**Kick-off: bench-top delta robot cell for loading trays**

Subcontractors that stamp, sinter and mould small parts still load trays by hand. They want a bench-top delta robot cell that takes loose parts from bulk and lays them in trays, each turned to suit its pocket. They have no robot specialists and judge a machine by payback within a year. We plan 200 cells a year.

**Work**
- Flat parts of 0.2 to 15 mm, arriving loose and at any angle.
- Trays up to 12 mm high, over an area of 280 x 180 mm at the front, where the operator changes them.
- 4,000 parts an hour, placed repeatably within 0.1 mm.
- 0.3 kg payload, so that buyers can fit their own grippers.
- At least 0.8 litre of parts on board. Refilling during a run mustn't bring a hand to the arms.
- A change of part within 15 minutes, with no mechanical tooling made for that part.

**Place and supply**
- One unit on a bench, within 850 mm deep, 600 mm wide and 900 mm high, bolted down with M8.
- No more than 70 kg, so that a small team can lift it.
- 220 V single phase, 1.5 kW; shop air at 0.2 to 0.5 MPa through 4 mm tube.
- An emergency stop that removes drive power, and a connection for the buyer's own door switch or light curtain.

**Cost**
Aim for a factory cost of EUR 9,000, and no more than EUR 15,000 of dedicated tooling for the whole product.

**Means**
We machine, weld, cut, bend and paint in house. Regular suppliers cover castings, forgings, mouldings, extrusions, springs, heat treatment, grinding, plating, printing, electronics and catalogue drives.

**Design reasoning**

**What 4,000 parts an hour means**

Each part has 0.9 s. A typical round goes from the supply to a camera that checks the part from below, then to the tray and back: 165, 208 and 213 mm. At 25 m/s², with a stop at each place, 2√(d/a) gives 0.53 s. Four short lifts and drops add 0.27 s, which leaves 0.1 s to grip and release. So I design for 25 m/s² and keep the moving parts light. Shaping the moves against vibration takes another 0.07 s, so each lift and drop runs during a long move wherever the part is more than 14 mm up, above the plate's 10 mm rim and a 12 mm tray. They are 38 mm high at the plate and 20 mm at the tray, so this wins back 45 ms and 22 ms each time, or 0.13 s of the 0.27 s.

**Reaching trays in front of the frame**

The operator needs a free front, so the robot hangs under the head of a C-frame and reaches forward. A regular delta has its arms 120 degrees apart. With the pivots and balls where I need them, the rods of one front arm would then lean asin(342/383) = 63 degrees sideways at the opposite front tray corner. The ball cups allow 56. I turn the front arms to 30 degrees either side of straight ahead, and that lean falls to 47 degrees. The third arm points to the rear.

Arms of 240 mm and rods of 383 mm reach that corner with the arms at 24, -1 and -87 degrees, inside their ranges. The price is height. Near x 20, y 100, a front arm reaches its 38-degree limit with the nozzle 32 mm above the table.

**Fitting three drives into the head**

A motor in line with a front arm's axis won't fit. A 128 mm servo with about 60 mm of reducer would end some 256 mm from the middle, and the side plate's inner face is at 222.5 mm. I stand the motors upright, with their upper ends in the cabinet above, and drive down through hollow posts into right-angle gearboxes.

A 400 W servo gives 1.27 N m at 3,000 rpm. Through 20:1 that is 25 N m before losses, about 23 N m at the arm, at 900 degrees a second. About 1.3 kg moving at 25 m/s² plus gravity is 45 N, or 11 N m on one arm. The front rod pairs stand nearly parallel and pull against each other, so I estimate up to 19 N m, still to be tested. Where a lift or drop overlaps a long move, 25 m/s² in both directions makes 35, and up to 27 N m for up to 45 ms. That is above the 23 N m rated and below the drives' peak of 45, but also above the gearboxes' rating of 25. Whether they bear it is to be tested, once their maker has given a peak rating that covers it; without one, they must be larger or the overlapped moves slower.

Strain-wave reducers would remove the backlash, but three of them don't suit the cost aim. I take planetary units with under 1 arcmin, which is 0.07 mm at the elbow.

**Turning the part without carrying the motor**

A 200 g stepper on the platform would add more than half to its estimated 0.36 kg, and a flexing cable too. It hangs in a gimbal in the head instead and turns the nozzle through a ball spline and a universal joint. At a front tray corner the shaft is 473 mm long and leans 44 degrees. It can extend to 497 mm, and the joint allows 50 degrees. The controller corrects the joint's uneven turning.

**Light arms and open ball joints**

Arms are milled 6061, 20 mm thick and pocketed from below. Rods are bought carbon tubes, 15 x 13 mm, bonded to turned cups. Hardened 12 mm balls run in acetal liners, and two springs at each end hold each pair of rods together. Sealed rod ends would keep dust out, but common ones don't lean 56 degrees. The open joints run dry and will wear, so liners are service parts, whose life is still to be tested.

The platform is milled from 7075. A rib 19 mm high takes the twist of the front rod pairs to the bearing boss.

**Presenting loose parts without tooling**

A bowl feeder needs a track made for each part, which the brief rules out. I use a vibrating plate with a light below and a 12-megapixel camera above, so that a new part is mostly a new program. The plate is white acetal; its 4 mm floor serves as the diffuser. Four leaf springs, free over about 41 mm, give some 50 N/mm. With 0.6 kg that is about 46 Hz, below the 60 to 100 Hz at which four voice coils drive it.

A vibrating trough brings parts to the plate under a gate that opens from 2 to 26 mm. Two hoppers fill it. The box hopper's outlet and the front edge of the flared one's end 45 mm above its floor, three times the largest part, so the heap stops the flow. The box hopper inside the frame holds about 1 litre to its mark and is filled with the robot stopped. The flared one has its whole mouth behind the rear wall, whose window closes to 2 mm beside it, and is filled during a run.

**A stiff C from flat plate**

A frame of 40 mm aluminium profile would bolt together quickly, but one such column has about a twentieth of the bending stiffness of a 5 mm steel side plate with a 120 mm column. A casting would be stiff too, but its pattern and machining suit neither the volume nor the tooling limit. I weld the frame from laser-cut S235. Three ribs stiffen the deck, so that the feeder doesn't shake the lower camera.

All three drives and the gimbal sit on one 24 mm aluminium mount, whose seats are bored in line. It is screwed and dowelled to rails that are tapped and reamed after welding. The cabinet on top has a skin of 1.2 mm sheet and saves bench space.

**Making 200 a year**

Nothing here needs a mould or die. Sheet is cut and folded; precise pieces are milled or turned. The three arm drives are alike piece for piece, as are the six cross-pieces and the twelve cups and studs, so the small turned pieces run in batches. The clear spout between trough and plate is printed, as its shape would need several folds and welds.

**Power, air and stopping**

Three 400 W drives and a 240 W supply could make 1,440 W of output, which leaves too little of the 1.5 kW for losses. The controller therefore caps the three drives at 900 W together. The stop button and the guard socket, in series, open both channels of a safety relay. That cuts the robot drives, voice coils and vibrators, and drops the arm brakes. Signal leads and air run down a closed duct at the rear. The vacuum tube follows the rear arm and one rod, with slack at the platform.

**Building and cleaning it**

The frame is welded and coated, then takes the feeder, the mount, the drives and arms, the shaft and platform, the hoppers and rods, the table, and the wired cabinet. To clean between parts, the operator takes out the gate and seven screws and slides the trough back by its knob, under both hoppers.

**Check against the brief**

- Part size: outlets and gate are sized for 15 mm; the nozzle fitted has a 1.5 mm bore, too wide for smaller parts, so M3 nozzles with bores of 0.8, 0.4 and 0.1 mm must come in the box. The fitted nozzle's 0.14 N of grip serves up to about 2 g, so heavier parts need a wider one. None of these is in the model yet. Picking 0.2 mm parts is to be tested.
- Tray area: met, by the arm angles, rod lean and shaft length at its front corners.
- Tray height: met. The 32 mm lift leaves 5 mm over a 12 mm tray with a 15 mm part on edge. Taller trays lose that room.
- 4,000 an hour: not shown yet, and to be tested. The moves take 0.74 s of the 0.9 s, but the time to grip and release has to be measured. I estimate the first vibration mode at 21 Hz over the table, so moves must be shaped. Half a period, 24 ms, on each of the three long moves would leave 0.03 s to grip and release, too little for both. The overlap of lifts and drops with the long moves adds 0.13 s, which makes 0.16 s. Parts that stand 14 mm or taller need more of each lift to themselves, and may run slower. A shortfall in the test could change the arms or frame. With the nozzle over the table, the rear arm also hides part of the plate, so its picture is taken while the nozzle is at the lower camera.
- 0.1 mm: to be tested, and the tightest target. The rear arm's load reverses over the table, and ball friction adds to the backlash. Their sum at the nozzle must be worked out first; if it passes 0.1 mm, the rear drive needs a preload or a gearbox with less play.
- 0.3 kg payload: to be tested; 19 N m estimated against 23 rated, and 27 for moments against the drives' peak of 45 but the gearboxes' 25, which stays open.
- Parts on board: met, about 1 litre in the box hopper alone, against 0.8.
- Refilling: met at the flared hopper. The open front still needs the buyer's guard.
- Change of part in 15 minutes: no tooling needed; the time is to be tested.
- Size: met, 747 x 505 x 805 mm over knob, feet and lid screws, within 850 x 600 x 900.
- Bench bolts: met, four 9 mm holes for M8.
- Mass: about 60 kg estimated against 70; to be weighed.
- 1.5 kW: likely with the drives capped, but not shown, and to be tested. At full output only 60 W would be left for losses. With 900 W from the drives at an assumed 80% efficiency, and 240 W from the supply at 85%, the cell draws 1,125 + 282 = 1,407 W, a margin of only 6%. Measuring at the mains inlet settles the final limit; the cap may slow heavy moves.
- Air: 4 mm ports fitted; grip at 0.2 MPa is to be tested, and if weak needs a low-pressure ejector.
- Emergency stop and guard connection: provided; the stop is to be tested on each cell.
- Cost: not costed, nor is the dedicated tooling, which is mostly jigs; both sums are owed, against EUR 9,000 and 15,000. Shared drive pieces, planetary gearboxes, bought tubes and a frame without castings serve it.

design.py (build123d, millimetres) builds the pieces and their assembly, and ends with product, the parts list, where each made piece names the folder of its shop programs. Its other words: bodies: what moves as one, the first standing still; joins: how the copies of a body hold; joints: a tree, each at 0 in the pose drawn; stops: copies that meet at the end of a range; loops: pins that close a linkage; couples: gears, screws, belts and cables; springs: their two ends; cables: drawn only; order: each copy with the way it comes from, and how far; show: about six seconds of the product at work; yearly: how many are made in a year; spec: the ratings, loads, sizes and flows of such a product; drives: what moves each axis; tools: tool points with their payload; unit: two parts of one bought reducer or screw. Part 1 of 5:

FILE: design.py
"""Bench-top delta cell that picks small parts from a vibrating plate and lays them in trays.

x runs from the frame's front to its rear, y from the near side to the far one, z up from the bench.
"""
from math import acos, atan2, cos, degrees, hypot, radians, sin, sqrt, tan

from build123d import *


# ---------------------------------------------------------------- sizes: frame
FRAME_L, FRAME_W, FRAME_H = 502, 455, 575
PLATE_T, DECK_T, WALL_T, DUCT_T = 5, 2.5, 3, 2
HALF = FRAME_W / 2
INNER = HALF - PLATE_T
REAR_X = FRAME_L - WALL_T
BASE_H, DECK_Z = 46, 30
HEAD_X, HEAD_Z, HEAD_STEP_X, HEAD_STEP_R, HEAD_BEVEL = 65, 535, 221, 8, 4.5
DECK_RIB_XS, DECK_RIB_H = (145, 245, 365), 26
CABLE_WAY_Y, CABLE_WAY_Z, CABLE_WAY_L, CABLE_WAY_H = -150, 14, 50, 14  # through the deck's ribs
WINDOW_HALF, WINDOW_GAP = 48, 2  # in the rear wall: beside the lane's middle, and round the flared hopper
THROAT = [(370, 480, 50), (386, 262, 800), (349, BASE_H, 115)]  # corners of the C: x, z, radius
COVER_X, COVER_Z, COVER_L, COVER_H = 193, 22, 67, 40
COVER_HOLES = [(x * (COVER_L / 2 - 5), z * (COVER_H / 2 - 5)) for x in (-1, 1) for z in (-1, 1)]
PORT_X, PORT_Z, PORT_L, PORT_H = 477, 20, 28, 19
PORT_SOCKET, PORT_AIR, PORT_HOLES = (-6.5, 0), (4, 0), [(10.5, -6), (10.5, 6), (-10.5, 6.5)]
TRIM_T = 1.5
EJECTOR_HOLES = [(270, 556), (307, 556)]
FOOT_XS, FOOT_W, FOOT_OUT, FOOT_T = (29, 446), 44, 25, 10
RAIL_X, RAIL_END, RAIL_Y, RAIL_T, RAIL_NOSE = 71, 305, 190, 12, 14
LUG_XS, LUG_L, LUG_W, LUG_Y = (115, 420), 26, 26, 212
DUCT_X, DUCT_Y = 440, 196
DUCT_HOLE = (470, 209)
FRAME_EARTH = (140, 545)  # on the rear wall
BRACKET_X, BRACKET_HOLES = 412, [(y, z) for y in (-190, -150) for z in (290, 322)]

# ---------------------------------------------------------------- sizes: cabinet
CABINET_X, CABINET_H, PANEL_X, SKIN_T, FLANGE_W = 75, 226, 37, 1.2, 24
FACE_HALF, FACET_ANGLE = 175, 18  # the front panel's flat middle, and the facet on each side of it
CABINET_TOP = FRAME_H + CABINET_H
SIDE_H = CABINET_H - SKIN_T
SIDE_END = FRAME_L - SKIN_T
MID_Z = FRAME_H + SIDE_H / 2
LID_XS = (87, 217, 298, 382, 480)
EDGE_RISES = (-80, 0, 80)  # screws along the cabinet's upright edges, from its middle
VENT_X, HOOD_L, HOOD_H, HOOD_D, HOOD_DROP, HOOD_RETURN = 328.5, 65, 80, 25, 6, 12.5
FAN, FAN_T, MESH_T = 60, 15, 1.5
FAN_HOLES = [(x, y) for x in (-25, 25) for y in (-25, 25)]
BUTTON_Y, BUTTON_TOP, BUTTON_PITCH, BUTTON_HOLE = -150, 765, 47.5, 22.3  # IEC 60947-5-1 panel hole
BUTTON_ZS = [BUTTON_TOP - k * BUTTON_PITCH for k in range(4)]
SCREEN_Y, SCREEN_W, SCREEN_H = 20, 270, 170
SCREEN_HOLES = [(SCREEN_Y + y * (SCREEN_W / 2 + 8), MID_Z + z * 60) for y in (-1, 1) for z in (-1, 1)]
BACKPLATE_T = 3
FLOOR_Z = FRAME_H + SKIN_T + BACKPLATE_T
DRIVER_YS, CONTROL_X = (-35, 20, 75), 415  # the cabinet's layout
COMPUTER_Y, SUPPLY_Y, STEPPER_AT, DIN_Y, DIN_X = -150, -90, (115, 130), 158, 370
FILTER_AT, EARTH_AT, BOARD_AT = (313, -25), (486, 152), (128, -140)
INLET_Y, INLET_RISE, INLET_CUT, INLET_DEPTH, REAR_EARTH_Y = 160, 30, (27.5, 47), 30, 115  # IEC 60320 C14 inlet with switch and fuse
INLET_HOLES = [(INLET_Y - 20, INLET_RISE), (INLET_Y + 20, INLET_RISE)]
GUARD_SOCKET = (185, -30)  # IEC 61076-2-101 M12, on the rear, for a door switch or light curtain
SIDE_EARTH, PANEL_EARTH, LID_EARTH = 40, (BUTTON_Y, 592), (465, 120)  # flush studs
COWL_X, COWL_L, COWL_W, COWL_H, COWL_SPAN = 174, 86, 74, 54, 104  # over the wrist's motor
COWL_LEAD, COWL_HOLE = 22, 22  # place and size of a hole that passes the lead's plugs
BOARD_L, BOARD_W, BOARD_T, STANDOFF_H = 80, 110, 1.6, 12
BOARD_PLUGS = {"supply": (22, 47), "drives": (32, 31), "feeder": (33, 6), "ring light": (33, -21), "ejector": (33, -36), "buttons": (-33, -36), "screen": (-33, -16),
               "near fan": (-33, -5), "far fan": (-33, 6), "relay": (-33, 20), "signals": (-33, 36), "usb": (-14, 52)}
DRIVER_H, COMPUTER_H, SUPPLY_H, STEPPER_H, FILTER_H, PLUG_H = 140, 125, 100, 75, 30, 6
DRIVER_PLUGS, COMPUTER_PLUGS, SUPPLY_PLUGS, STEPPER_PLUGS, FILTER_PLUGS = (-50, -26, -2, 22, 48), (-50, -25, 0, 25, 50), (-45, 45), (-35, 0, 35), (-13, 13)
MODULES = {"breaker": (35, 85, 66), "contactor": (36, 85, 66), "terminals": (34, 60, 48), "fuses": (31, 72, 56), "relay": (22.5, 99, 114),
           "earths": (26, 60, 48)}  # along the rail, across it, and high; DIN 43880
MODULE_GAP = 0.5
BOARD_HOLES = [(x * (BOARD_L / 2 - 5), y * (BOARD_W / 2 - 5)) for x in (-1, 1) for y in (-1, 1)]

# ---------------------------------------------------------------- sizes: delta robot
MOUNT_TOP, MOUNT_T, MOUNT_WEB, MOUNT_HALF, MOUNT_NOSE, BAY_HALF = HEAD_Z - RAIL_T, 24, 9, 215, 7, 58
MOUNT_SCREWS = [(x, y) for y in (-201, 201) for x in (92, 160, 285)]
MOUNT_DOWELS = [(125, -201), (125, 201)]
PIVOT_Z, FRONT_PIVOT, REAR_PIVOT_X = 420, (180, 85), 238
SPLAY = 30  # each front arm heads this far off the front
ARM_L, ARM_T, ARM_ROOT_R, ARM_TIP_H = 240, 20, 25, 14
ROD_L, ROD_D, ROD_BORE, PAIR_W = 383, 15, 13, 90
FRONT_RANGE, REAR_RANGE = (-25, 38), (-94, 25)
RATIO = 20
OUTPUT_PILOT, OUTPUT_CIRCLE, CLOCK_D, CLOCK_SEAT = 20, 32, 4, 6  # dowels clock each gearbox and each arm
UPRIGHT_Y, GEARBOX_D, GEARBOX_TOP = 70, 56, 29
SPACER_T, POST_FLANGE_D, POST_FLANGE_T, POST_CAP_T = 6, 58, 16, 6
POST_D, POST_BORE, POST_PILOT, POST_CIRCLE, CLOCK_CIRCLE = 38, 31, 34, 46, 44
POST_H = MOUNT_TOP - MOUNT_T - PIVOT_Z - GEARBOX_TOP - SPACER_T
MOTOR_W, MOTOR_PILOT, MOTOR_CIRCLE, MOTOR_SHAFT, MOTOR_PLUG = 60, 50, 70, 14, 9  # 60 mm servo flange
COUPLING_D, COUPLING_L, COUPLING_Z, COUPLING_HUB = 29, 33, 474, 11
COUPLING_TURN, CLAMP_OFF, CLAMP_SEAT, COUPLING_PORT = 135, 10.5, 3, 6  # its clamp screws: their heading, and their place beside its axis
BAR_D, BAR_SEAT = 15, 4.5
BAR_DOWEL_D, BAR_DOWEL_SEAT, BAR_DOWEL_SLOT, BAR_DOWELS = 3, 5, 0.6, [(0, -7), (0, 7)]  # beside each cross-piece's screw
BALL_D, NECK_D, STUD_REACH, STUD_THREAD = 12, 4.5, 14, 9
BAR_L = PAIR_W - 2 * STUD_REACH
CUP_D, CUP_LIP, LINER_D, LINER_DEPTH = 23, 1.05, 15, 7.3
SOCKET_D, SOCKET_FROM, SOCKET_END, RELIEF_END = 18, 46, 66, 30
TUBE_FROM = SOCKET_FROM + 0.5  # a rod's tube ends short of the sockets' floors, so that the bonding jig sets the length
TIE_AT, TIE_OUT, TIE_IN, TIE_D, TIE_WIRE, TIE_PIN_D = 40, 12, 5.5, 6.5, 1, 4  # along the rod, beside it, and toward its mate
TIE_GAP = TIE_PIN_D / 2
TIE_L = PAIR_W - 2 * (TIE_IN + TIE_GAP)
TOOL = Vector(165, 0, 117)
BALL_RISE, JOINT_RISE = 50, 92  # platform balls and universal joint above the tip
PLATFORM_FRONT, PLATFORM_REAR = (-4, 84), 23  # middles of the platform's cross-pieces
BOSS_D, BOSS_BOTTOM, BOSS_TOP, PORT_RISE, SEAL_RISES = 30, -10, 17, 10.5, (5.8, 14.2)  # from the platform's balls
SEAL_BORES, SEAL_CORD, SEAL_SQUEEZE, SEAL_GROOVE, JOURNAL_GAP = (8, 10), 1.5, 0.3, 2, 0.15  # the gallery's lower and upper O-ring
GALLERY_STEP, BEARING_GAP, PRELOAD = 9.2, 3, 0.06
KEEPER_SPOTS = [(-10.3, 0), (10.3, 0)]
GIMBAL_Z, RING_L, RING_W, RING_WALL, RING_T = 540, 76, 90, 8, 14
BLOCK_Y, BLOCK_SCREWS = RING_W / 2 + 0.2, [(-8, 22), (8, 22)]
WRIST_D, WRIST_SPIGOT, WRIST_MOTOR_D, WRIST_CIRCLE = 52, 47, 36, 29
WRIST_COLLAR_D, WRIST_COLLAR_END = 57, -6  # takes the pivots' whole thread
SLEEVE_TOP, SLEEVE_L, SLEEVE_SCREW, SLEEVE_MOUTH = -44, 119, -52, 23  # from the gimbal's centre
SLEEVE_FLAT, SLEEVE_CHEEK = (7, -100), (23.5, -128)  # flats toward the rear drive and the front arms: off the axis, and their top
SPLINE_D, SPLINE_END, NUT_L, NUT_RISE = 8, -273, 25, 224
YOKE_D, YOKE_IN, YOKE_OUT = 32, 16, 23
TUBE_RISE = YOKE_OUT + 4
TOP_CAMERA, CAMERA_W, CAMERA_HOLE = (232, -52), 29, 44
TOP_CAMERA_L, TOP_LENS_L, TOP_CAMERA_TAPS, LENS_RINGS = 42, 33, 36, (12, 24)  # from the camera's front
HOSE_HOLE, HOSE_CLIPS, HOSE_TIES = (222, -17), [(45, -12), (180, 0)], (110, 260)  # in the mount, on the rear arm and on one of its rods
HOSE_BOW = (70, 0, 315)  # slack for the platform's swing, between the rear rods

# ---------------------------------------------------------------- sizes: feeder, hoppers, table
FEEDER_X, TRAY_L, TRAY_W, TRAY_H, TRAY_Z = 173, 170, 210, 20, 76
WELL_L, WELL_W, WELL_DEPTH, CARRIER_T, SKIRT_T = 136, 176, 10, 6, 3
TRAY_HOLES = [(x * (TRAY_L / 2 - 9), y * (TRAY_W / 2 - 9)) for x in (-1, 1) for y in (-1, 1)]
RIM_HOLES = [(s * (TRAY_L / 2 - 9), 0) for s in (-1, 1)] + [(x * WELL_L / 2, s * (TRAY_W / 2 - 9)) for x in (-1, 0, 1) for s in (-1, 1)]
COIL_SPOTS = [(x * 56, y * 95) for x in (-1, 1) for y in (-1, 1)]
COIL_D, COIL_H, SHAKE, TRAY_SINK, COIL_SINK = 22, 24, (-1.5, 1.5), 4, 2.5
FLEXURE_D, FLEXURE_H = 12, 10  # rubber mounts between the coils and the plate
BASE_XS, BASE_W, BASE_T, BASE_HOLES = (-67, 78), 216, 3, [(x, y) for x in (-14, 14) for y in (-90, 90)]
COIL_Z = DECK_Z + BASE_T
LEAF_W, LEAF_T, PILLAR_D, PILLAR_TAP, PILLAR_SPOTS = 9, 0.8, 10, 10.5, [(x * 6, y * 99) for x in (-1, 1) for y in (-1, 1)]  # a leaf runs from each pillar to a coil
PILLAR_H = TRAY_Z - FLEXURE_H - LEAF_T - COIL_Z
BACKLIGHT_L, BACKLIGHT_W, BACKLIGHT_RISE, BACKLIGHT_CORNER = 150, 186, 20, (42, 82)
TONGUE_END, TONGUE_NEAR, HEADER_DEPTH = 125, -28, 9  # the backlight's tongue, with side-entry JST XH headers at its end
FEEDER_PLUGS = {"socket": -21, "front vibrator": -10, "rear vibrator": -0.5, "loom": 23, **{f"coil {k + 1}": 47 + 9.5 * k for k in range(4)}}
COIL_CORES = [[f"COIL{k + 1}{end}" for end in "AB"] for k in range(4)]
LOOM = ["+24V_SAFE", "LIGHT", "VIBRATORS", "LEVEL", "GND", *(core for pair in COIL_CORES for core in pair)]  # the cores from the control board to the feeder
BACKLIGHT_HOLES = [(x * 43, y * 44) for x in (-1, 1) for y in (-1, 1)] + [(71, -14), (71, 69)]
HATCH_AT, HATCH_L, HATCH_W, HATCH_LAP, HATCH_HOLES = (335, 30), 66, 116, 6, [(0, -64), (0, 64)]  # over the feeder's plugs
LOOM_HOLE_AT, LOOM_HOLE = (335, 12), (36, 60)  # in the deck
BODY_X, BODY_END, BODY_NEAR, BODY_FAR, BODY_TOP, BODY_T = 84, 400, -140, 116, 72, 2
BODY_SCREWS = [(x, y) for x in (BODY_X + 15, BODY_END - 15) for y in (-70, 70)]
SOCKET_X, BOND_X, SOCKET_Z = 277, 292, 47
LANE_Y, LANE_W, LANE_T, STEEL_T, BEND_PLAY, SHAKE_ROOM = -100, 80, 2.5, 1.5, 0.25, 2
VIBRATOR_XS, VIBRATOR_H, VIBRATOR_TAPS = (330, 558), 36, [(0, -16), (0, 16)]
BOBBIN_D, BOBBIN_H, BOBBIN_SPOTS = 10, 12, [(x, y) for x in (-18, 18) for y in (-18, 18)]
SHELF_SEAT, SHELF_X, SHELF_END, SHELF_W, SHELF_H, SHELF_T, SHELF_FOOT = 520, 531, 583, 70, 21, 3, 32
LANE_X, LANE_END, LANE_Z, LANE_TOP = 289, 591, BODY_TOP + VIBRATOR_H, 137
TROUGH_X, TROUGH_Z, GUARD_END, GUARD_TOP, KNOB_Z = 315, 116, 520, 169, 132
TROUGH_SCREW_XS, FAR_SCREW_XS, TROUGH_SCREW_Z = (325, 347, 510, 530, 565), (347, 565), 126
LANE_EAR_Z, LANE_EAR_D, LANE_EAR_OUT = 121, 11, 8.5
LANE_HOLES = [(311, 119), (548, 119), (579, 119), (LANE_END + LANE_EAR_OUT - LANE_EAR_D / 2, LANE_EAR_Z)]
GATE_X, GATE_GAP, GATE_LIFT, GATE_TOP, GATE_CLAMP = 317, 12, (-10, 14), 167, (326.5, 151)
TAB_X, TAB_Z, GATE_STOP_X, GATE_STOP_L = 296, 151.5, 306, 30
SPOUT_X, SPOUT_MOUTH, SPOUT_FLOOR, SPOUT_T, SPOUT_WALLS = 240, (-83, -31), 105, 2.5, (8, 16)
SPOUT_SCREWS = [(328, LANE_Y - 28.5), (328, LANE_Y + 28.5)]
BOX_X, BOX_NEAR, BOX_FAR, BOX_Z, BOX_TOP, FILL_MARKS = 289, -215, -127, 240, 345, [(297, 326), (328, 326)]
BACK_MARKS, BOX_DIMPLES, DIMPLE_D, DIMPLE_DEPTH = [(297, 335), (335, 335)], [(328, 266), (332, 256)], 2.5, 0.2
CHUTE_X, CHUTE_SLOPE, CHUTE_TAB, CHUTE_SCREWS = 321, 37, 19, [(332, 249), (364, 249), (396, 249)]
CHEEK_X, OUTLET, FLOOR_SLOPE = 336, 45, 45  # the outlet is three times the largest part
FLOOR_NOTCH = (3.3, 8.2)
MOUTH_Z = TROUGH_Z + STEEL_T + OUTLET
THROAT_XS, THROAT_Z, THROAT_END = (419, 482), 181, 122
FLARE_XS, FLARE_NEAR, FLARE_KNEE, FLARE_TOP = (FRAME_L, 583), -188.5, 264, 275
EAR_ZS, EAR_HALF, EAR_HOLES = (202, 239), 99, [(80, 210), (91, 230)]  # from the lane's middle
TABLE_X, TABLE_L, TABLE_W, TABLE_T, TABLE_TOP = -147, 215, 340, 11, 103
TABLE_Z = TABLE_TOP - TABLE_T
GUSSET_Y, GUSSET_T, GUSSET_NOSE, GUSSET_ZS = 124, 12, 69, (20, 48, 75)
TABLE_SCREW_X, TABLE_DOWEL_X, DOWEL_SEAT, DOWEL_SLOT = -83, -15, 6, 3
FENCE_X, FENCE_L, FENCE_H, FENCE_T, FENCE_HOLES = -107, 169, 13, 3, [(-100, TABLE_Z + TABLE_T / 2), (52, TABLE_Z + TABLE_T / 2)]
LIGHT_AT, LIGHT_Z, LIGHT_D, LIGHT_H, LIGHT_HOLES = (104, 150), 75, 70, 28, [(0, -26), (0, 26)]
STAND_FEET, STAND_T = [(32, -26), (32, 26)], 2
REGULATOR_Y, REGULATOR_Z, REGULATOR_FOOT, REGULATOR_FEET = -100, 60, 3, [(51, -18), (51, 18)]
DECK_HOLE, AIR_HOLE, LIGHT_HOLE, VIBRATOR_HOLE = 18, (36, -66), (70, 150), (420, -40)  # in the deck
LEAD_HOLE = 10  # for the small grommets

# ---------------------------------------------------------------- sizes: standard parts
PITCH = {2.5: 0.45, 3: 0.5, 4: 0.7, 5: 0.8, 6: 1, 8: 1.25}
CLEAR = {2.5: 2.9, 3: 3.4, 4: 4.5, 5: 5.5, 6: 6.6}
CAP_HEAD = {3: (5.5, 2.5), 4: (7, 3), 5: (8.5, 4), 6: (10, 5)}  # diameter, key
BUTTON_HEAD = {2.5: (4.7, 1.4, 1.5), 3: (5.7, 1.65, 2), 4: (7.6, 2.2, 2.5), 5: (9.5, 2.75, 3)}  # diameter, height, key
CLINCH = {3: (4.2, 6.3, 1.5), 4: (5.4, 7.9, 2), 5: (6.4, 8.7, 2)}  # shank, body, height
WELD_NUT_FLATS, WELD_NUT_H, WELD_NUT_HOLE, WELD_NUT_PILOT = 9, 4, 7, 0.7  # DIN 929 M5
BEARING = {688: (8, 10.6, 11, 16, 5), 6801: (12, 14.9, 15.3, 21, 5)}  # inner ring, outer ring, width
WASHER = {3: (7, 3.2, 0.5), 4: (9, 4.3, 0.8)}  # outside, bore, thickness

PRESS, SNUG, SLIP, BUSH_PRESS, RING_PRESS = 0.02, 0.01, 0.03, 0.03, 0.008  # on the diameter: pins, sintered bushes, and bearing rings (k5, M6)

X, Y, Z = Vector(1, 0, 0), Vector(0, 1, 0), Vector(0, 0, 1)
CENTRE = [(0, 0)]
SIDES = (-1, 1)


# ---------------------------------------------------------------- features
def level(z):
    return Plane.XY.offset(z)


def under(z):
    """A face that looks down; its y runs against the piece's."""
    return Plane((0, 0, z), x_dir=X, z_dir=-Z)


def facing(point, way):
    return Plane(point, z_dir=way)


def circle_of(diameter, count, start=0):
    return [(diameter / 2 * cos(a), diameter / 2 * sin(a)) for a in (radians(start + 360 * k / count) for k in range(count))]


def shifted(spots, x, y):
    return [(a + x, b + y) for a, b in spots]


def block(xs, ys, zs, mode=Mode.ADD):
    with Locations((min(xs), min(ys), min(zs))):
        Box(*(abs(b - a) for a, b in (xs, ys, zs)), align=Align.MIN, mode=mode)


def boss(face, d, height, spots=CENTRE):
    with Locations(face), Locations(*spots):
        Cylinder(d / 2, height, align=(Align.CENTER, Align.CENTER, Align.MIN))


def drill(face, d, depth, spots=CENTRE):
    with Locations(face), Locations(*spots):
        Cylinder(d / 2, depth, align=(Align.CENTER, Align.CENTER, Align.MAX), mode=Mode.SUBTRACT)


def tap(face, d, depth, spots=CENTRE):
    """A blind thread, with its tap drill two pitches deeper."""
    drill(face, d, depth, spots)
    drill(face, d - PITCH[d], depth + 2 * PITCH[d], spots)


def dowel_hole(face, d, depth, spots=CENTRE):
    """Reamed, and ending in the drill's point."""
    drill(face, d, depth, spots)
    with Locations(face.offset(-depth)), Locations(*spots):
        Cone(0, d / 2, 0.3 * d, align=(Align.CENTER, Align.CENTER, Align.MAX), mode=Mode.SUBTRACT)


def lead_in(face, d, size=0.4, spots=CENTRE):
    with Locations(face), Locations(*spots):
        Cone(d / 2, d / 2 + size, size, align=(Align.CENTER, Align.CENTER, Align.MAX), mode=Mode.SUBTRACT)


def outline(corners):
    """A face through corners (x, y), or (x, y, radius) where one is rounded."""
    with BuildSketch(mode=Mode.PRIVATE) as sketch:
        Polygon(*(c[:2] for c in corners), align=None)
        for x, y, radius in (c for c in corners if len(c) == 3):
            fillet(sketch.vertices().sort_by_distance((x, y, 0))[0], radius)
    face = sketch.face()
    return face if face.normal_at().Z > 0 else -face


def rounded(xs, ys, radius):
    return [(xs[0], ys[0], radius), (xs[1], ys[0], radius), (xs[1], ys[1], radius), (xs[0], ys[1], radius)]


def oblong(xs, ys):
    return [corner[:2] for corner in rounded(xs, ys, 0)]


def leaf(face, corners, t, mode=Mode.ADD):
    extrude(face * outline(corners), amount=t, dir=face.z_dir, mode=mode)


def turned(profile, mode=Mode.ADD, axis=Plane.XY):
    """Revolves (radius, height) points; a third number is the radius of the arc that leads to that point."""
    with BuildSketch(Plane(axis.origin, x_dir=axis.x_dir, z_dir=-axis.y_dir), mode=Mode.PRIVATE) as section:
        with BuildLine():
            for a, b in zip(profile, profile[1:] + profile[:1]):
                RadiusArc(a[:2], b[:2], -b[2]) if len(b) == 3 else Line(a[:2], b[:2])
        make_face()
    revolve(section.sketch, Axis(axis.origin, axis.z_dir), mode=mode)


def bend(face, a, b, angle, t):
    """Bends the sheet on face along a-b, at an inner radius of t, and gives the face of the flange that lies left of a-b."""
    start, end = face.from_local_coords(a), face.from_local_coords(b)
    along = (end - start).normalized()
    hinge = Axis(start + face.z_dir * (2 * t if angle > 0 else -t), along if angle > 0 else -along)
    revolve(Face(Wire.make_polygon([start, end, end + face.z_dir * t, start + face.z_dir * t])), hinge, abs(angle))
    swung = lambda v: v.rotate(Axis((0, 0, 0), hinge.direction), abs(angle))
    return Plane(hinge.position + swung(start - hinge.position), x_dir=along, z_dir=swung(face.z_dir))


def flange(face, a, b, angle, t, length):
    """A bend with a plain flange of that straight length."""
    new = bend(face, a, b, angle, t)
    leaf(new, oblong((0, hypot(b[0] - a[0], b[1] - a[1])), (0, length)), t)
    return new


def onto(face, points):
    """Points in space as corners on a face; a fourth number is the corner's radius."""
    return [(*tuple(face.to_local_coords(Vector(p[:3])))[:2], *p[3:]) for p in points]


# ---------------------------------------------------------------- the robot's geometry
def arm_plane(x, y, heading):
    """An arm's pivot: x along the level arm, y along its axis."""
    return Plane((x, y, PIVOT_Z), x_dir=(cos(radians(heading)), sin(radians(heading)), 0), z_dir=Z)


PIVOTS = [arm_plane(FRONT_PIVOT[0], -FRONT_PIVOT[1], 180 + SPLAY), arm_plane(*FRONT_PIVOT, 180 - SPLAY), arm_plane(REAR_PIVOT_X, 0, 0)]
HANDS = (1, -1, 1)  # the side of each arm on which its gearbox lies
WRISTS = [Vector(PLATFORM_FRONT[0], -PLATFORM_FRONT[1]), Vector(*PLATFORM_FRONT), Vector(PLATFORM_REAR, 0)]
DRIVES = [Location(p) * Rot(0, 0, 90 - 90 * hand) for p, hand in zip(PIVOTS, HANDS)]
UPRIGHTS = [drive * Pos(0, UPRIGHT_Y, 0) for drive in DRIVES]
UPRIGHT_SPOTS = [(u.position.X, u.position.Y) for u in UPRIGHTS]
MOTORS = [Pos(0, 0, MOUNT_TOP - PIVOT_Z) * upright * Rot(0, 0, turn) for upright, turn in zip(UPRIGHTS, (180, 0, 0))]


def about_uprights(spots):
    return [tuple((u * Pos(*spot)).position)[:2] for u in UPRIGHTS for spot in spots]


def arm_angles(tip):
    """Each arm's rise above level with the nozzle's tip at that point."""
    angles = []
    for pivot, wrist in zip(PIVOTS, WRISTS):
        out, across, up = pivot.to_local_coords(Vector(tip) + wrist + Z * BALL_RISE)
        reach = hypot(out, up)
        angles.append(degrees(atan2(up, out) + acos((ARM_L**2 + reach**2 - ROD_L**2 + across**2) / (2 * ARM_L * reach))))
    return angles


# ---------------------------------------------------------------- frame: laser-cut plate, welded
def side_plate():
    front = HEAD_X + PLATE_T
    corners = [(0, 0), (FRAME_L, 0), (FRAME_L, FRAME_H), (front, FRAME_H), (front, HEAD_Z), (HEAD_STEP_X, HEAD_Z), (HEAD_STEP_X, MOUNT_TOP, HEAD_STEP_R)]
    leaf(Plane.XY, corners + THROAT + [(0, BASE_H)], PLATE_T)


def make_near_side():
    with BuildPart() as side:
        side_plate()
        leaf(Plane.XY, rounded((COVER_X - 22, COVER_X + 22), (8, 26), 4), PLATE_T, Mode.SUBTRACT)
        top = level(PLATE_T)
        drill(top, 3, PLATE_T, shifted(COVER_HOLES, COVER_X, COVER_Z))
        for d, spots in ((8, [PORT_SOCKET]), (5, [PORT_AIR]), (2.5, PORT_HOLES)):
            drill(top, d, PLATE_T, shifted(spots, PORT_X, PORT_Z))
        drill(top, CLEAR[3], PLATE_T, EJECTOR_HOLES)
    return side.part


def make_far_side():
    with BuildPart() as side:
        side_plate()
    return side.part


DECK_NUTS = BODY_SCREWS + shifted(BASE_HOLES, FEEDER_X, 0) + shifted(REGULATOR_FEET, 0, REGULATOR_Y) + shifted(STAND_FEET, *LIGHT_AT)


def make_deck():
    with BuildPart() as deck:
        with BuildSketch():
            with Locations((PLATE_T, -INNER)):
                Rectangle(REAR_X - PLATE_T, 2 * INNER, align=Align.MIN)
            with Locations((DUCT_HOLE[0], 1 - DUCT_HOLE[1])):
                SlotOverall(44, 18, mode=Mode.SUBTRACT)
            with Locations(LOOM_HOLE_AT):
                RectangleRounded(*LOOM_HOLE, 10, mode=Mode.SUBTRACT)
            with Locations(AIR_HOLE, LIGHT_HOLE, VIBRATOR_HOLE):
                Circle(DECK_HOLE / 2, mode=Mode.SUBTRACT)
        extrude(amount=DECK_T)
        top = level(DECK_T)
        drill(top, CLINCH[4][0], DECK_T, DECK_NUTS)
        drill(top, 11, DECK_T, shifted(COIL_SPOTS, FEEDER_X, 0))  # clears the heads of the coils' screws
        drill(top, 9, DECK_T, shifted(PILLAR_SPOTS, FEEDER_X, 0))  # and of the pillars'
    return deck.part


def make_deck_rib():
    """Three of these stiffen the deck, so that the feeder doesn't shake the lower camera."""
    with BuildPart() as rib:
        with BuildSketch():
            with Locations((0, DECK_Z - DECK_T)):
                Rectangle(2 * INNER, DECK_RIB_H, align=(Align.CENTER, Align.MAX))
            with Locations((CABLE_WAY_Y, CABLE_WAY_Z)):
                SlotOverall(CABLE_WAY_L, CABLE_WAY_H, mode=Mode.SUBTRACT)
        extrude(amount=PLATE_T)
    return rib.part


def make_front_wall():
    edge = GUSSET_Y + 18
    with BuildPart() as wall:
        half = [(INNER, 0), (INNER, BASE_H), (edge, BASE_H, 3), (edge, TABLE_Z - 3, 3)]
        leaf(Plane.XY, half + [(-c[0], *c[1:]) for c in reversed(half)], PLATE_T)
        leaf(Plane.XY, rounded((-100, 100), (BASE_H, TABLE_Z - 15), 6), PLATE_T, Mode.SUBTRACT)
        drill(level(PLATE_T), CLEAR[5], PLATE_T, [(s * GUSSET_Y, z) for s in SIDES for z in GUSSET_ZS])
    return wall.part


SHELF_HOLES = [(LANE_Y - 16, 54), (LANE_Y + 16, 54)]
EAR_SPOTS = [(LANE_Y + s * y, z) for s in SIDES for y, z in EAR_HOLES]


def make_rear_wall():
    """Its one window passes the trough, and fits round the flared hopper so closely that no finger reaches the rear elbow."""
    top, rim = level(WALL_T), flare_side(FLARE_KNEE) + WINDOW_GAP
    half = [(WINDOW_HALF, BODY_TOP, 8), (WINDOW_HALF, FLARE_KNEE - (rim - WINDOW_HALF) / FLARE_SPREAD, 8), (rim, FLARE_KNEE, 4), (rim, FLARE_TOP + WINDOW_GAP, 2)]
    with BuildPart() as wall:
        leaf(Plane.XY, oblong((-INNER, INNER), (0, FRAME_H)), WALL_T)
        leaf(Plane.XY, [(LANE_Y + s * y, z, r) for s in SIDES for y, z, r in half[::s]], WALL_T, Mode.SUBTRACT)
        drill(top, 8, WALL_T, BRACKET_HOLES)  # passes the driver of the box hopper's screws
        drill(top, 4, WALL_T, [FRAME_EARTH])
        drill(top, CLINCH[5][0], WALL_T, EAR_SPOTS)
    return wall.part


SEAT_FACE = Plane.YZ.offset(SHELF_SEAT - SHELF_T)


def make_shelf_bracket():
    t, zs = SHELF_T, (BODY_TOP - SHELF_FOOT, BODY_TOP)
    near, far = LANE_Y - SHELF_W / 2 + 2 * t, LANE_Y + SHELF_W / 2 - 2 * t
    with BuildPart() as bracket:
        leaf(SEAT_FACE, oblong((near, far), zs), t)
        for a, b in (((near, zs[0]), (near, zs[1])), ((far, zs[1]), (far, zs[0]))):
            flange(SEAT_FACE, a, b, -90, t, SHELF_SEAT - FRAME_L - 2 * t)
        drill(SEAT_FACE.offset(t), CLINCH[4][0], t, SHELF_HOLES)
    return bracket.part


def make_head_beam():
    with BuildPart() as beam:
        leaf(Plane.XY, oblong((-HALF, HALF), (HEAD_Z, FRAME_H)), PLATE_T)
        chamfer(beam.edges().filter_by(Axis.Y).group_by(Axis.Z)[0], HEAD_BEVEL)
        for s in SIDES:  # the front arms rise into these notches
            leaf(Plane.XY, rounded((s * 148 - 22, s * 148 + 22), (HEAD_Z - 10, 558), 5), PLATE_T, Mode.SUBTRACT)
    return beam.part


def make_head_rail():
    with BuildPart() as rail:
        corners = [(RAIL_X, RAIL_Y), (RAIL_END, RAIL_Y), (RAIL_END, INNER), (HEAD_STEP_X, INNER), (HEAD_STEP_X, HALF), (RAIL_X + RAIL_NOSE, HALF), (RAIL_X, HALF - RAIL_NOSE)]
        leaf(Plane.XY, corners, RAIL_T)
        drill(level(RAIL_T), 6, RAIL_T, MOUNT_SCREWS[3:])
        drill(level(RAIL_T), 6 + SLIP, RAIL_T, MOUNT_DOWELS[1:])
    return rail.part


def make_cabinet_lug():
    with BuildPart() as lug:
        leaf(Plane.XY, [(-LUG_L / 2, 0), (LUG_L / 2, 0), (LUG_L / 2, LUG_W, 5), (-LUG_L / 2, LUG_W, 5)], PLATE_T)
        drill(level(PLATE_T), 5, PLATE_T, [(0, INNER - LUG_Y)])
    return lug.part


def make_foot():
    with BuildPart() as foot:
        with BuildSketch():
            with Locations((0, FOOT_OUT - FOOT_W / 2)):
                Circle(FOOT_W / 2)
                Rectangle(FOOT_W, FOOT_W, align=(Align.CENTER, Align.MAX))
            Rectangle(FOOT_W, 2 * FOOT_W, align=(Align.CENTER, Align.MAX), mode=Mode.SUBTRACT)
        extrude(amount=FOOT_T)
        drill(level(FOOT_T), 9, FOOT_T, [(0, 12)])  # for an M8 bolt into the bench
    return foot.part


DUCT_H = HEAD_Z - DECK_Z


def make_duct():
    """Closes a rear corner of the frame: it stiffens the column, and the near one hides cables and air."""
    with BuildPart() as duct:
        leaf(Plane.XY, oblong((2 * DUCT_T, REAR_X - DUCT_X), (-DUCT_H / 2, DUCT_H / 2)), DUCT_T)
        flange(Plane.XY, (2 * DUCT_T, -DUCT_H / 2), (2 * DUCT_T, DUCT_H / 2), 90, DUCT_T, INNER - DUCT_Y - 2 * DUCT_T)
    return duct.part


def make_hopper_bracket():
    with BuildPart() as bracket:
        leaf(Plane.XY, [(-INNER, 268), (-138, 278, 5), (-138, 334, 5), (-INNER, 344)], PLATE_T)
        drill(level(PLATE_T), CLEAR[5], PLATE_T, BRACKET_HOLES)
    return bracket.part


def make_access_cover():
    with BuildPart() as cover:
        with BuildSketch():
            RectangleRounded(COVER_L, COVER_H, 2)
        extrude(amount=TRIM_T)
        drill(level(TRIM_T), CLEAR[3], TRIM_T, COVER_HOLES)
    return cover.part


def make_port_plate():
    with BuildPart() as plate:
        with BuildSketch():
            RectangleRounded(PORT_L, PORT_H, 1)
        extrude(amount=TRIM_T)
        for d, spots in ((8.3, [PORT_SOCKET]), (5.3, [PORT_AIR]), (CLEAR[2.5], PORT_HOLES)):
            drill(level(TRIM_T), d, TRIM_T, spots)
    return plate.part


# ---------------------------------------------------------------- cabinet: folded sheet
def make_cabinet_side():
    """Symmetric about its middle height, so that it serves on both sides."""
    t, top = SKIN_T, SIDE_H / 2 - 2 * SKIN_T
    front, rear, screw = CABINET_X + 2 * t, SIDE_END - 2 * t, HALF - LUG_Y
    with BuildPart() as side:
        leaf(Plane.XY, oblong((front, rear), (-top, top)), t)
        flange(Plane.XY, (front + 1, top), (rear - 1, top), 90, t, FLANGE_W)
        flange(Plane.XY, (rear - 1, -top), (front + 1, -top), 90, t, FLANGE_W)
        flange(Plane.XY, (front, 2 - top), (front, top - 2), 90, t, FLANGE_W)
        flange(Plane.XY, (rear, top - 2), (rear, 2 - top), 90, t, FLANGE_W)
        for s in SIDES:
            rim = Plane.XZ.offset(-s * SIDE_H / 2 + (s > 0) * t)
            drill(rim, CLINCH[4][0], t, [(x, screw) for x in LID_XS])
            drill(rim, 10, t, [(x, screw) for x in LUG_XS])  # passes a lug's screw and its driver
        drill(Plane.YZ.offset(CABINET_X + t), CLEAR[4], t, [(rise, screw) for rise in EDGE_RISES])
        drill(Plane.YZ.offset(CABINET_X + t), 4, t, [(SIDE_EARTH, screw)])
        drill(Plane.YZ.offset(SIDE_END), CLINCH[3][0], t, [(rise, screw) for rise in EDGE_RISES])
        drill(level(t), CLEAR[3], t, shifted(FAN_HOLES, VENT_X, 0))
        drill(level(t), FAN - 8, t, [(VENT_X, 0)])
    return side.part


def make_cabinet_rear():
    with BuildPart() as rear:
        with BuildSketch():
            RectangleRounded(FRAME_W, SIDE_H, 1)
            with GridLocations(14, 50, 12, 2):  # vents behind the drivers
                SlotOverall(40, 4, rotation=90, mode=Mode.SUBTRACT)
            with Locations((INLET_Y, INLET_RISE)):
                RectangleRounded(*INLET_CUT, 1, mode=Mode.SUBTRACT)
        extrude(amount=SKIN_T)
        drill(level(SKIN_T), CLEAR[3], SKIN_T, [(s * LUG_Y, rise) for s in SIDES for rise in EDGE_RISES])
        drill(level(SKIN_T), CLINCH[3][0], SKIN_T, INLET_HOLES)
        drill(level(SKIN_T), 4, SKIN_T, [(REAR_EARTH_Y, INLET_RISE)])
        drill(level(SKIN_T), 12.2, SKIN_T, [GUARD_SOCKET])
    return rear.part


def make_lid():
    with BuildPart() as lid:
        leaf(Plane.XY, rounded((CABINET_X, FRAME_L), (-HALF, HALF), 1), SKIN_T)
        drill(level(SKIN_T), CLEAR[4], SKIN_T, [(x, s * LUG_Y) for s in SIDES for x in LID_XS])
        drill(level(SKIN_T), 4, SKIN_T, [LID_EARTH])
    return lid.part


def make_front_panel():
    """Lies face down: x is the cell's y, and y its height. The front elbows rise beside its facets, which the top and bottom flanges cover."""
    t, depth, rise = SKIN_T, CABINET_X - PANEL_X, (HALF - FACE_HALF) * tan(radians(FACET_ANGLE))
    crease, corner = (2 * t * tan(radians(angle / 2)) for angle in (FACET_ANGLE, 90 - FACET_ANGLE))
    side, low, high = FACE_HALF - crease, FRAME_H + 2 * t, CABINET_TOP - 2 * t
    run, wall_w, tall = hypot(HALF - FACE_HALF, rise) - crease - corner, depth - rise - corner - 2 * t, high - low - 1
    wing = [(side - 0.5, 0), (HALF, rise), (HALF, depth - 2 * t - 1)]
    with BuildPart() as panel:
        leaf(Plane.XY, oblong((-side, side), (low, high)), t)
        for a, b in (((-side, low + 0.5), (-side, high - 0.5)), ((side, high - 0.5), (side, low + 0.5))):
            facet = flange(Plane.XY, a, b, FACET_ANGLE, t, run)
            wall = flange(facet, (0, run), (tall, run), 90 - FACET_ANGLE, t, wall_w)
            flange(wall, (2, wall_w), (tall - 2, wall_w), 90, t, FLANGE_W - 2)
        for a, b in (((0.5 - side, high), (side - 0.5, high)), ((side - 0.5, low), (0.5 - side, low))):
            leaf(bend(Plane.XY, a, b, 90, t), [(side - 0.5 + s * x, y) for s in SIDES for x, y in wing[::s]], t)
        drill(level(depth), CLINCH[4][0], t, [(s * LUG_Y, MID_Z + z) for s in SIDES for z in EDGE_RISES])
        drill(level(t), BUTTON_HOLE, t, [(BUTTON_Y, z) for z in BUTTON_ZS])
        drill(level(t), 3, t, SCREEN_HOLES)
        drill(level(t), 4, t, [PANEL_EARTH])
        opening = rounded((SCREEN_Y - SCREEN_W / 2, SCREEN_Y + SCREEN_W / 2), (MID_Z - SCREEN_H / 2, MID_Z + SCREEN_H / 2), 2)
        leaf(Plane.XY, opening, t, Mode.SUBTRACT)
    return panel.part


def make_vent_hood():
    """Covers a fan's opening, and breathes downward; the fan's screws hold its two returns."""
    t, face = SKIN_T, level(HOOD_D - SKIN_T)
    side, low, high = HOOD_L / 2 - 2 * t, -HOOD_H / 2 - HOOD_DROP, HOOD_H / 2 - HOOD_DROP - 2 * t
    with BuildPart() as hood:
        leaf(face, oblong((-side, side), (low, high)), t)
        for a, b in (((-side, low), (-side, high - 0.5)), ((side, high - 0.5), (side, low))):
            wall = flange(face, a, b, -90, t, HOOD_D - 4 * t)
            flange(wall, (0, HOOD_D - 4 * t), (high - low - 0.5, HOOD_D - 4 * t), -90, t, HOOD_RETURN - 2 * t)
        flange(face, (0.5 - side, high), (side - 0.5, high), -90, t, HOOD_D - 2 * t)
        drill(level(t), CLINCH[3][0], t, FAN_HOLES)
    return hood.part


def ears(x, y, span):
    return [(x - span / 2, y), (x + span / 2, y)]


UNIT_SPAN, STEPPER_SPAN, FILTER_SPAN, DIN_SPAN, EAR_T = 144, 112, 62, 200, 2
UNIT_SCREWS = [spot for y in (*DRIVER_YS, COMPUTER_Y, SUPPLY_Y) for spot in ears(CONTROL_X, y, UNIT_SPAN)]
RAIL_SCREWS = ears(DIN_X, DIN_Y, DIN_SPAN)
UNIT_SCREWS += [(x, y + s * span / 2) for (x, y), span in ((STEPPER_AT, STEPPER_SPAN), (FILTER_AT, FILTER_SPAN)) for s in SIDES]
COWL_SCREWS = ears(COWL_X, 0, COWL_SPAN)
UNIT_NUTS = UNIT_SCREWS + COWL_SCREWS + RAIL_SCREWS
LUG_SPOTS = [(x, s * LUG_Y) for s in SIDES for x in LUG_XS]


def make_backplate():
    """The cabinet's floor; it fits so closely round motors and cables that no finger passes."""
    gap = 2.5
    with BuildPart() as plate:
        with BuildSketch():
            with Locations(((CABINET_X + SIDE_END) / 2, 0)):
                RectangleRounded(SIDE_END - CABINET_X - 6, FRAME_W - 8, 3)
            with Locations(*[Pos(0, 0, -MOUNT_TOP) * motor for motor in MOTORS]):
                RectangleRounded(MOTOR_W + 2 * gap, MOTOR_W + 2 * gap, 12, mode=Mode.SUBTRACT)
                with Locations((MOTOR_W / 2, 0)):
                    RectangleRounded(2 * (MOTOR_PLUG + gap), 16 + 2 * gap, 2, mode=Mode.SUBTRACT)
            with Locations((COWL_X, 0)):
                RectangleRounded(COWL_L - 2 * EAR_T, COWL_W - 2 * EAR_T, 6, mode=Mode.SUBTRACT)
            with Locations(*[(DUCT_HOLE[0] + 6, s * (DUCT_Y - 4)) for s in SIDES], (305, -185), TOP_CAMERA):
                SlotOverall(36, 11, mode=Mode.SUBTRACT)
        extrude(amount=BACKPLATE_T)
        top = level(BACKPLATE_T)
        drill(top, CLEAR[5], BACKPLATE_T, LUG_SPOTS)
        drill(top, CLINCH[4][0], BACKPLATE_T, UNIT_NUTS)
        drill(top, 4, BACKPLATE_T, [EARTH_AT])
        drill(top, CLINCH[3][0], BACKPLATE_T, shifted(BOARD_HOLES, *BOARD_AT))
    return plate.part


def make_wrist_cowl():
    """Shuts the opening in which the wrist's motor and its lead swing; it is slid down the lead once that is plugged in."""
    t, top = EAR_T, level(COWL_H - EAR_T)
    x, y = COWL_L / 2 - 2 * t, COWL_W / 2 - 2 * t
    with BuildPart() as cowl:
        leaf(top, oblong((-x, x), (-y, y)), t)
        for s in SIDES:
            flange(top, (s * (0.5 - x), s * y), (s * (x - 0.5), s * y), -90, t, COWL_H - 2 * t)
            wall = flange(top, (s * x, s * (y - 0.5)), (s * x, s * (0.5 - y)), -90, t, COWL_H - 4 * t)
            flange(wall, (0, COWL_H - 4 * t), (2 * y - 1, COWL_H - 4 * t), 90, t, 13)
        drill(level(COWL_H), COWL_HOLE, t, [(COWL_LEAD, 0)])
        drill(level(t), CLEAR[4], t, ears(0, 0, COWL_SPAN))
    return cowl.part


def make_control_board():
    with BuildPart() as board:
        with BuildSketch():
            Rectangle(BOARD_L, BOARD_W)
        extrude(amount=BOARD_T)
        drill(level(BOARD_T), 3.2, BOARD_T, BOARD_HOLES)
    return board.part


# ---------------------------------------------------------------- robot: mount and arm drives
BLOCK_SPOTS = [(TOOL.X + x, s * (BLOCK_Y + y)) for s in SIDES for x, y in BLOCK_SCREWS]
CAMERA_FEET = [(28, -10), (28, 10)]
MOTOR_HOLES, POST_HOLES, POST_DOWEL = circle_of(MOTOR_CIRCLE, 4, 45), circle_of(POST_CIRCLE, 4), circle_of(CLOCK_CIRCLE, 1, 45)
MOUNT_FRONT = RAIL_X + 1
POST_SINK = 12

def make_mount():
    """One plate carries the three drives and the gimbal. Its top lies at z = 0; the front bay lets arms and shaft swing."""
    half = [(RAIL_END, MOUNT_HALF, 6), (MOUNT_FRONT, MOUNT_HALF), (MOUNT_FRONT, 166), (137, 128, 9), (137, BAY_HALF, 9), (TOOL.X + 48, BAY_HALF, 49)]
    wing = [(84, 209, 7), (84, 166, 7), (142, 133, 7), (176, 133, 7), (176, 209, 7)]
    back = [(254, -209, 7), (299, -209, 7), (299, 209, 7), (254, 209, 7), (254, 112, 7), (279, 112, 7), (279, 30, 7), (242, 30, 7), (242, -22, 7), (267, -22, 7)]
    back += [(267, -78, 7), (143, -78, 7), (143, -106, 7), (254, -106, 7)]
    with BuildPart() as mount:
        leaf(level(-MOUNT_T), half + [(c[0], -c[1], *c[2:]) for c in reversed(half)], MOUNT_T)
        chamfer(mount.edges().filter_by(Axis.Y).group_by(Axis.Z)[0].group_by(Axis.X)[0], MOUNT_NOSE)
        for pocket in (wing, [(x, -y, r) for x, y, r in wing], back, rounded((143, 197), (78, 106), 7)):
            leaf(level(-MOUNT_T), pocket, MOUNT_T - MOUNT_WEB, Mode.SUBTRACT)
        top = level(0)
        drill(top, MOTOR_PILOT, 3.5, UPRIGHT_SPOTS)
        lead_in(top, MOTOR_PILOT, spots=UPRIGHT_SPOTS)
        drill(top, POST_PILOT, MOUNT_T, UPRIGHT_SPOTS)
        from_below = [(x, -y) for x, y in UPRIGHT_SPOTS]
        drill(under(-MOUNT_T), POST_FLANGE_D + 1, POST_CAP_T, from_below)
        lead_in(under(POST_CAP_T - MOUNT_T), POST_PILOT, spots=from_below)
        drill(top, CLOCK_D + SLIP, MOUNT_T, about_uprights(POST_DOWEL))
        drill(top, 9, POST_SINK, about_uprights(POST_HOLES))
        drill(top, CLEAR[5], MOUNT_T, about_uprights(POST_HOLES))
        tap(top, 5, 10, about_uprights(MOTOR_HOLES))
        tap(top, 4, 10, BLOCK_SPOTS + shifted(CAMERA_FEET, *TOP_CAMERA))
        drill(top, CLEAR[6], MOUNT_WEB, MOUNT_SCREWS)
        drill(top, 6 - PRESS, MOUNT_WEB, MOUNT_DOWELS[:1])
        drill(top, 6 + SLIP, MOUNT_WEB, MOUNT_DOWELS[1:])  # the diamond pin is turned to face its mate, and bonded
        drill(top, CAMERA_HOLE, MOUNT_T, [TOP_CAMERA])
        drill(top, 8, MOUNT_T, [HOSE_HOLE])
    return mount.part


POST_TOP, SPIGOT_R = POST_H + POST_CAP_T, POST_PILOT / 2 - 0.02
POST = [(POST_BORE / 2, -4), (SPIGOT_R - 0.4, -4), (SPIGOT_R, -3.6), (SPIGOT_R, 0), (POST_FLANGE_D / 2 - 1, 0), (POST_FLANGE_D / 2, 1), (POST_FLANGE_D / 2, POST_FLANGE_T - 2),
        (POST_FLANGE_D / 2 - 2, POST_FLANGE_T), (POST_D / 2, POST_FLANGE_T), (POST_D / 2, POST_H), (POST_FLANGE_D / 2, POST_H), (POST_FLANGE_D / 2, POST_TOP - 0.4),
        (POST_FLANGE_D / 2 - 0.4, POST_TOP), (SPIGOT_R, POST_TOP), (SPIGOT_R, POST_TOP + 4.6), (SPIGOT_R - 0.4, POST_TOP + 5), (POST_BORE / 2, POST_TOP + 5)]
PORT_DEPTH, POST_FOOT = POST_D / 2 - 4, MOUNT_TOP - MOUNT_T - POST_H
POST_PORT = Plane(Rot(0, 0, COUPLING_TURN) * Location(facing((POST_D / 2, CLAMP_OFF, COUPLING_Z + COUPLING_HUB / 2 - POST_FOOT), X)))


def make_post():
    """A spool whose upper flange is sunk in the mount; each flange has a pilot and a dowel."""
    with BuildPart() as post:
        turned(POST)
        drill(level(POST_TOP), CLEAR[5], POST_TOP, POST_HOLES)
        drill(level(POST_TOP), CLOCK_D - PRESS, POST_TOP, POST_DOWEL)
        drill(POST_PORT, COUPLING_PORT, PORT_DEPTH)  # reaches the coupling's lower screw
    return post.part


SPACER = [(POST_BORE / 2, -2.5), (SPIGOT_R - 0.4, -2.5), (SPIGOT_R, -2.1), (SPIGOT_R, 0), (GEARBOX_D / 2 - 0.4, 0), (GEARBOX_D / 2, 0.4), (GEARBOX_D / 2, SPACER_T - 0.4),
          (GEARBOX_D / 2 - 0.4, SPACER_T), (POST_PILOT / 2 + 0.4, SPACER_T), (POST_PILOT / 2, SPACER_T - 0.4), (POST_PILOT / 2, 1.5), (POST_BORE / 2, 1.5)]


def make_spacer():
    """Sets the height of an arm's axis, and centres the gearbox under its post; the post's dowel passes it freely."""
    with BuildPart() as spacer:
        turned(SPACER)
        drill(level(SPACER_T), CLEAR[5], SPACER_T, POST_HOLES)
        drill(level(SPACER_T), CLEAR[4], SPACER_T, POST_DOWEL)
    return spacer.part


def bush_profile(bore, outside, length, edge=0.4):
    a, b = bore / 2, outside / 2
    return [(a + edge, 0), (b - edge, 0), (b, edge), (b, length - edge), (b - edge, length), (a + edge, length), (a, length - edge), (a, edge)]


# ---------------------------------------------------------------- robot: arms, rods and platform
ARM_END = ARM_L - BAR_SEAT
ARM_POCKETS, ARM_FLOOR = [(34, 92), (97, 155)], 11
OUTPUT_HOLES, OUTPUT_DOWEL = circle_of(OUTPUT_CIRCLE, 6), [(0, OUTPUT_CIRCLE / 2)]


def make_arm():
    """Lies on its side, about the drive's axis. The scoop under the tip clears the tie springs."""
    tip = ARM_TIP_H / 2
    with BuildPart() as arm:
        corners = [(-ARM_ROOT_R, -ARM_ROOT_R, ARM_ROOT_R - 1), (166, -31, 12), (196, -tip, 14), (ARM_END, -tip), (ARM_END, tip), (222, tip, 40), (150, 16, 200),
                   (-ARM_ROOT_R, ARM_ROOT_R + 1, ARM_ROOT_R - 1)]
        leaf(level(-ARM_T / 2), corners, ARM_T)
        for xs in ARM_POCKETS:  # open below
            leaf(Plane.XZ.offset(-ARM_FLOOR), rounded(xs, (-7, 7), 6.5), 50, Mode.SUBTRACT)
        drill(level(ARM_T / 2), OUTPUT_PILOT, ARM_T)
        for face in (level(ARM_T / 2), under(-ARM_T / 2)):
            lead_in(face, OUTPUT_PILOT)
        drill(level(ARM_T / 2), CLEAR[5], ARM_T, OUTPUT_HOLES)
        drill(level(ARM_T / 2), CLOCK_D + SLIP, ARM_T, OUTPUT_DOWEL)
        tap(Plane.YZ.offset(ARM_END), 5, 10.5)
        dowel_hole(Plane.YZ.offset(ARM_END), BAR_DOWEL_D - PRESS, BAR_DOWEL_SEAT, BAR_DOWELS)
    return arm.part


BAR = [(0, -BAR_L / 2), (BAR_D / 2 - 1, -BAR_L / 2), (BAR_D / 2, 1 - BAR_L / 2), (BAR_D / 2, BAR_L / 2 - 1), (BAR_D / 2 - 1, BAR_L / 2), (0, BAR_L / 2)]
BAR_HEAD_SEAT, BAR_HEAD_D, BAR_NOTCH = 2.5, 9, ARM_T + 0.4
NOTCH_FLOOR, BAR_DOWEL_DEPTH = Plane((-BAR_SEAT, 0, 0), x_dir=Y, z_dir=-X), BAR_DOWEL_SEAT + 0.5


def make_cross_piece():
    """Carries two balls; its notch sits on an arm's tip or on a pad of the platform, where two dowels square it, one in a hole and one in a slot."""
    with BuildPart() as bar:
        turned(BAR)
        for face in (level(BAR_L / 2), under(-BAR_L / 2)):
            tap(face, 5, STUD_THREAD + 1.5)
        block((-BAR_D, -BAR_SEAT), (-BAR_D, BAR_D), (-BAR_NOTCH / 2, BAR_NOTCH / 2), Mode.SUBTRACT)
        drill(Plane.YZ.offset(BAR_D / 2), CLEAR[5], BAR_D)
        drill(Plane.YZ.offset(BAR_D / 2), BAR_HEAD_D, BAR_D / 2 - BAR_HEAD_SEAT)
        dowel_hole(NOTCH_FLOOR, BAR_DOWEL_D + SNUG, BAR_DOWEL_DEPTH, BAR_DOWELS[:1])
        with BuildSketch(NOTCH_FLOOR), Locations(BAR_DOWELS[1]):
            SlotCenterToCenter(BAR_DOWEL_SLOT, BAR_DOWEL_D + SLIP, rotation=90)
        extrude(amount=-BAR_DOWEL_DEPTH, mode=Mode.SUBTRACT)
    return bar.part


BALL_R = BALL_D / 2 - 0.03
NECK_Z = -sqrt(BALL_R**2 - (NECK_D / 2) ** 2)
STUD_TIP, STUD_FLATS, CROWN_Z = -STUD_REACH - STUD_THREAD, 8, 5.8
STUD = [(0, STUD_TIP), (2, STUD_TIP), (2.5, STUD_TIP + 0.5), (2.5, -STUD_REACH - 1.6), (1.9, -STUD_REACH - 1.6), (1.9, -STUD_REACH), (4.75, -STUD_REACH), (4.75, -10.5),
        (NECK_D / 2, -8), (NECK_D / 2, NECK_Z), (BALL_R, 0, BALL_R), (sqrt(BALL_R**2 - CROWN_Z**2), CROWN_Z, BALL_R), (0, CROWN_Z)]


def make_ball_stud():
    with BuildPart() as stud:
        turned(STUD)
        for s in SIDES:
            block((s * STUD_FLATS / 2, s * BALL_D), (-BALL_D, BALL_D), (-STUD_REACH, -9), Mode.SUBTRACT)
    return stud.part


SHANK_D = 15
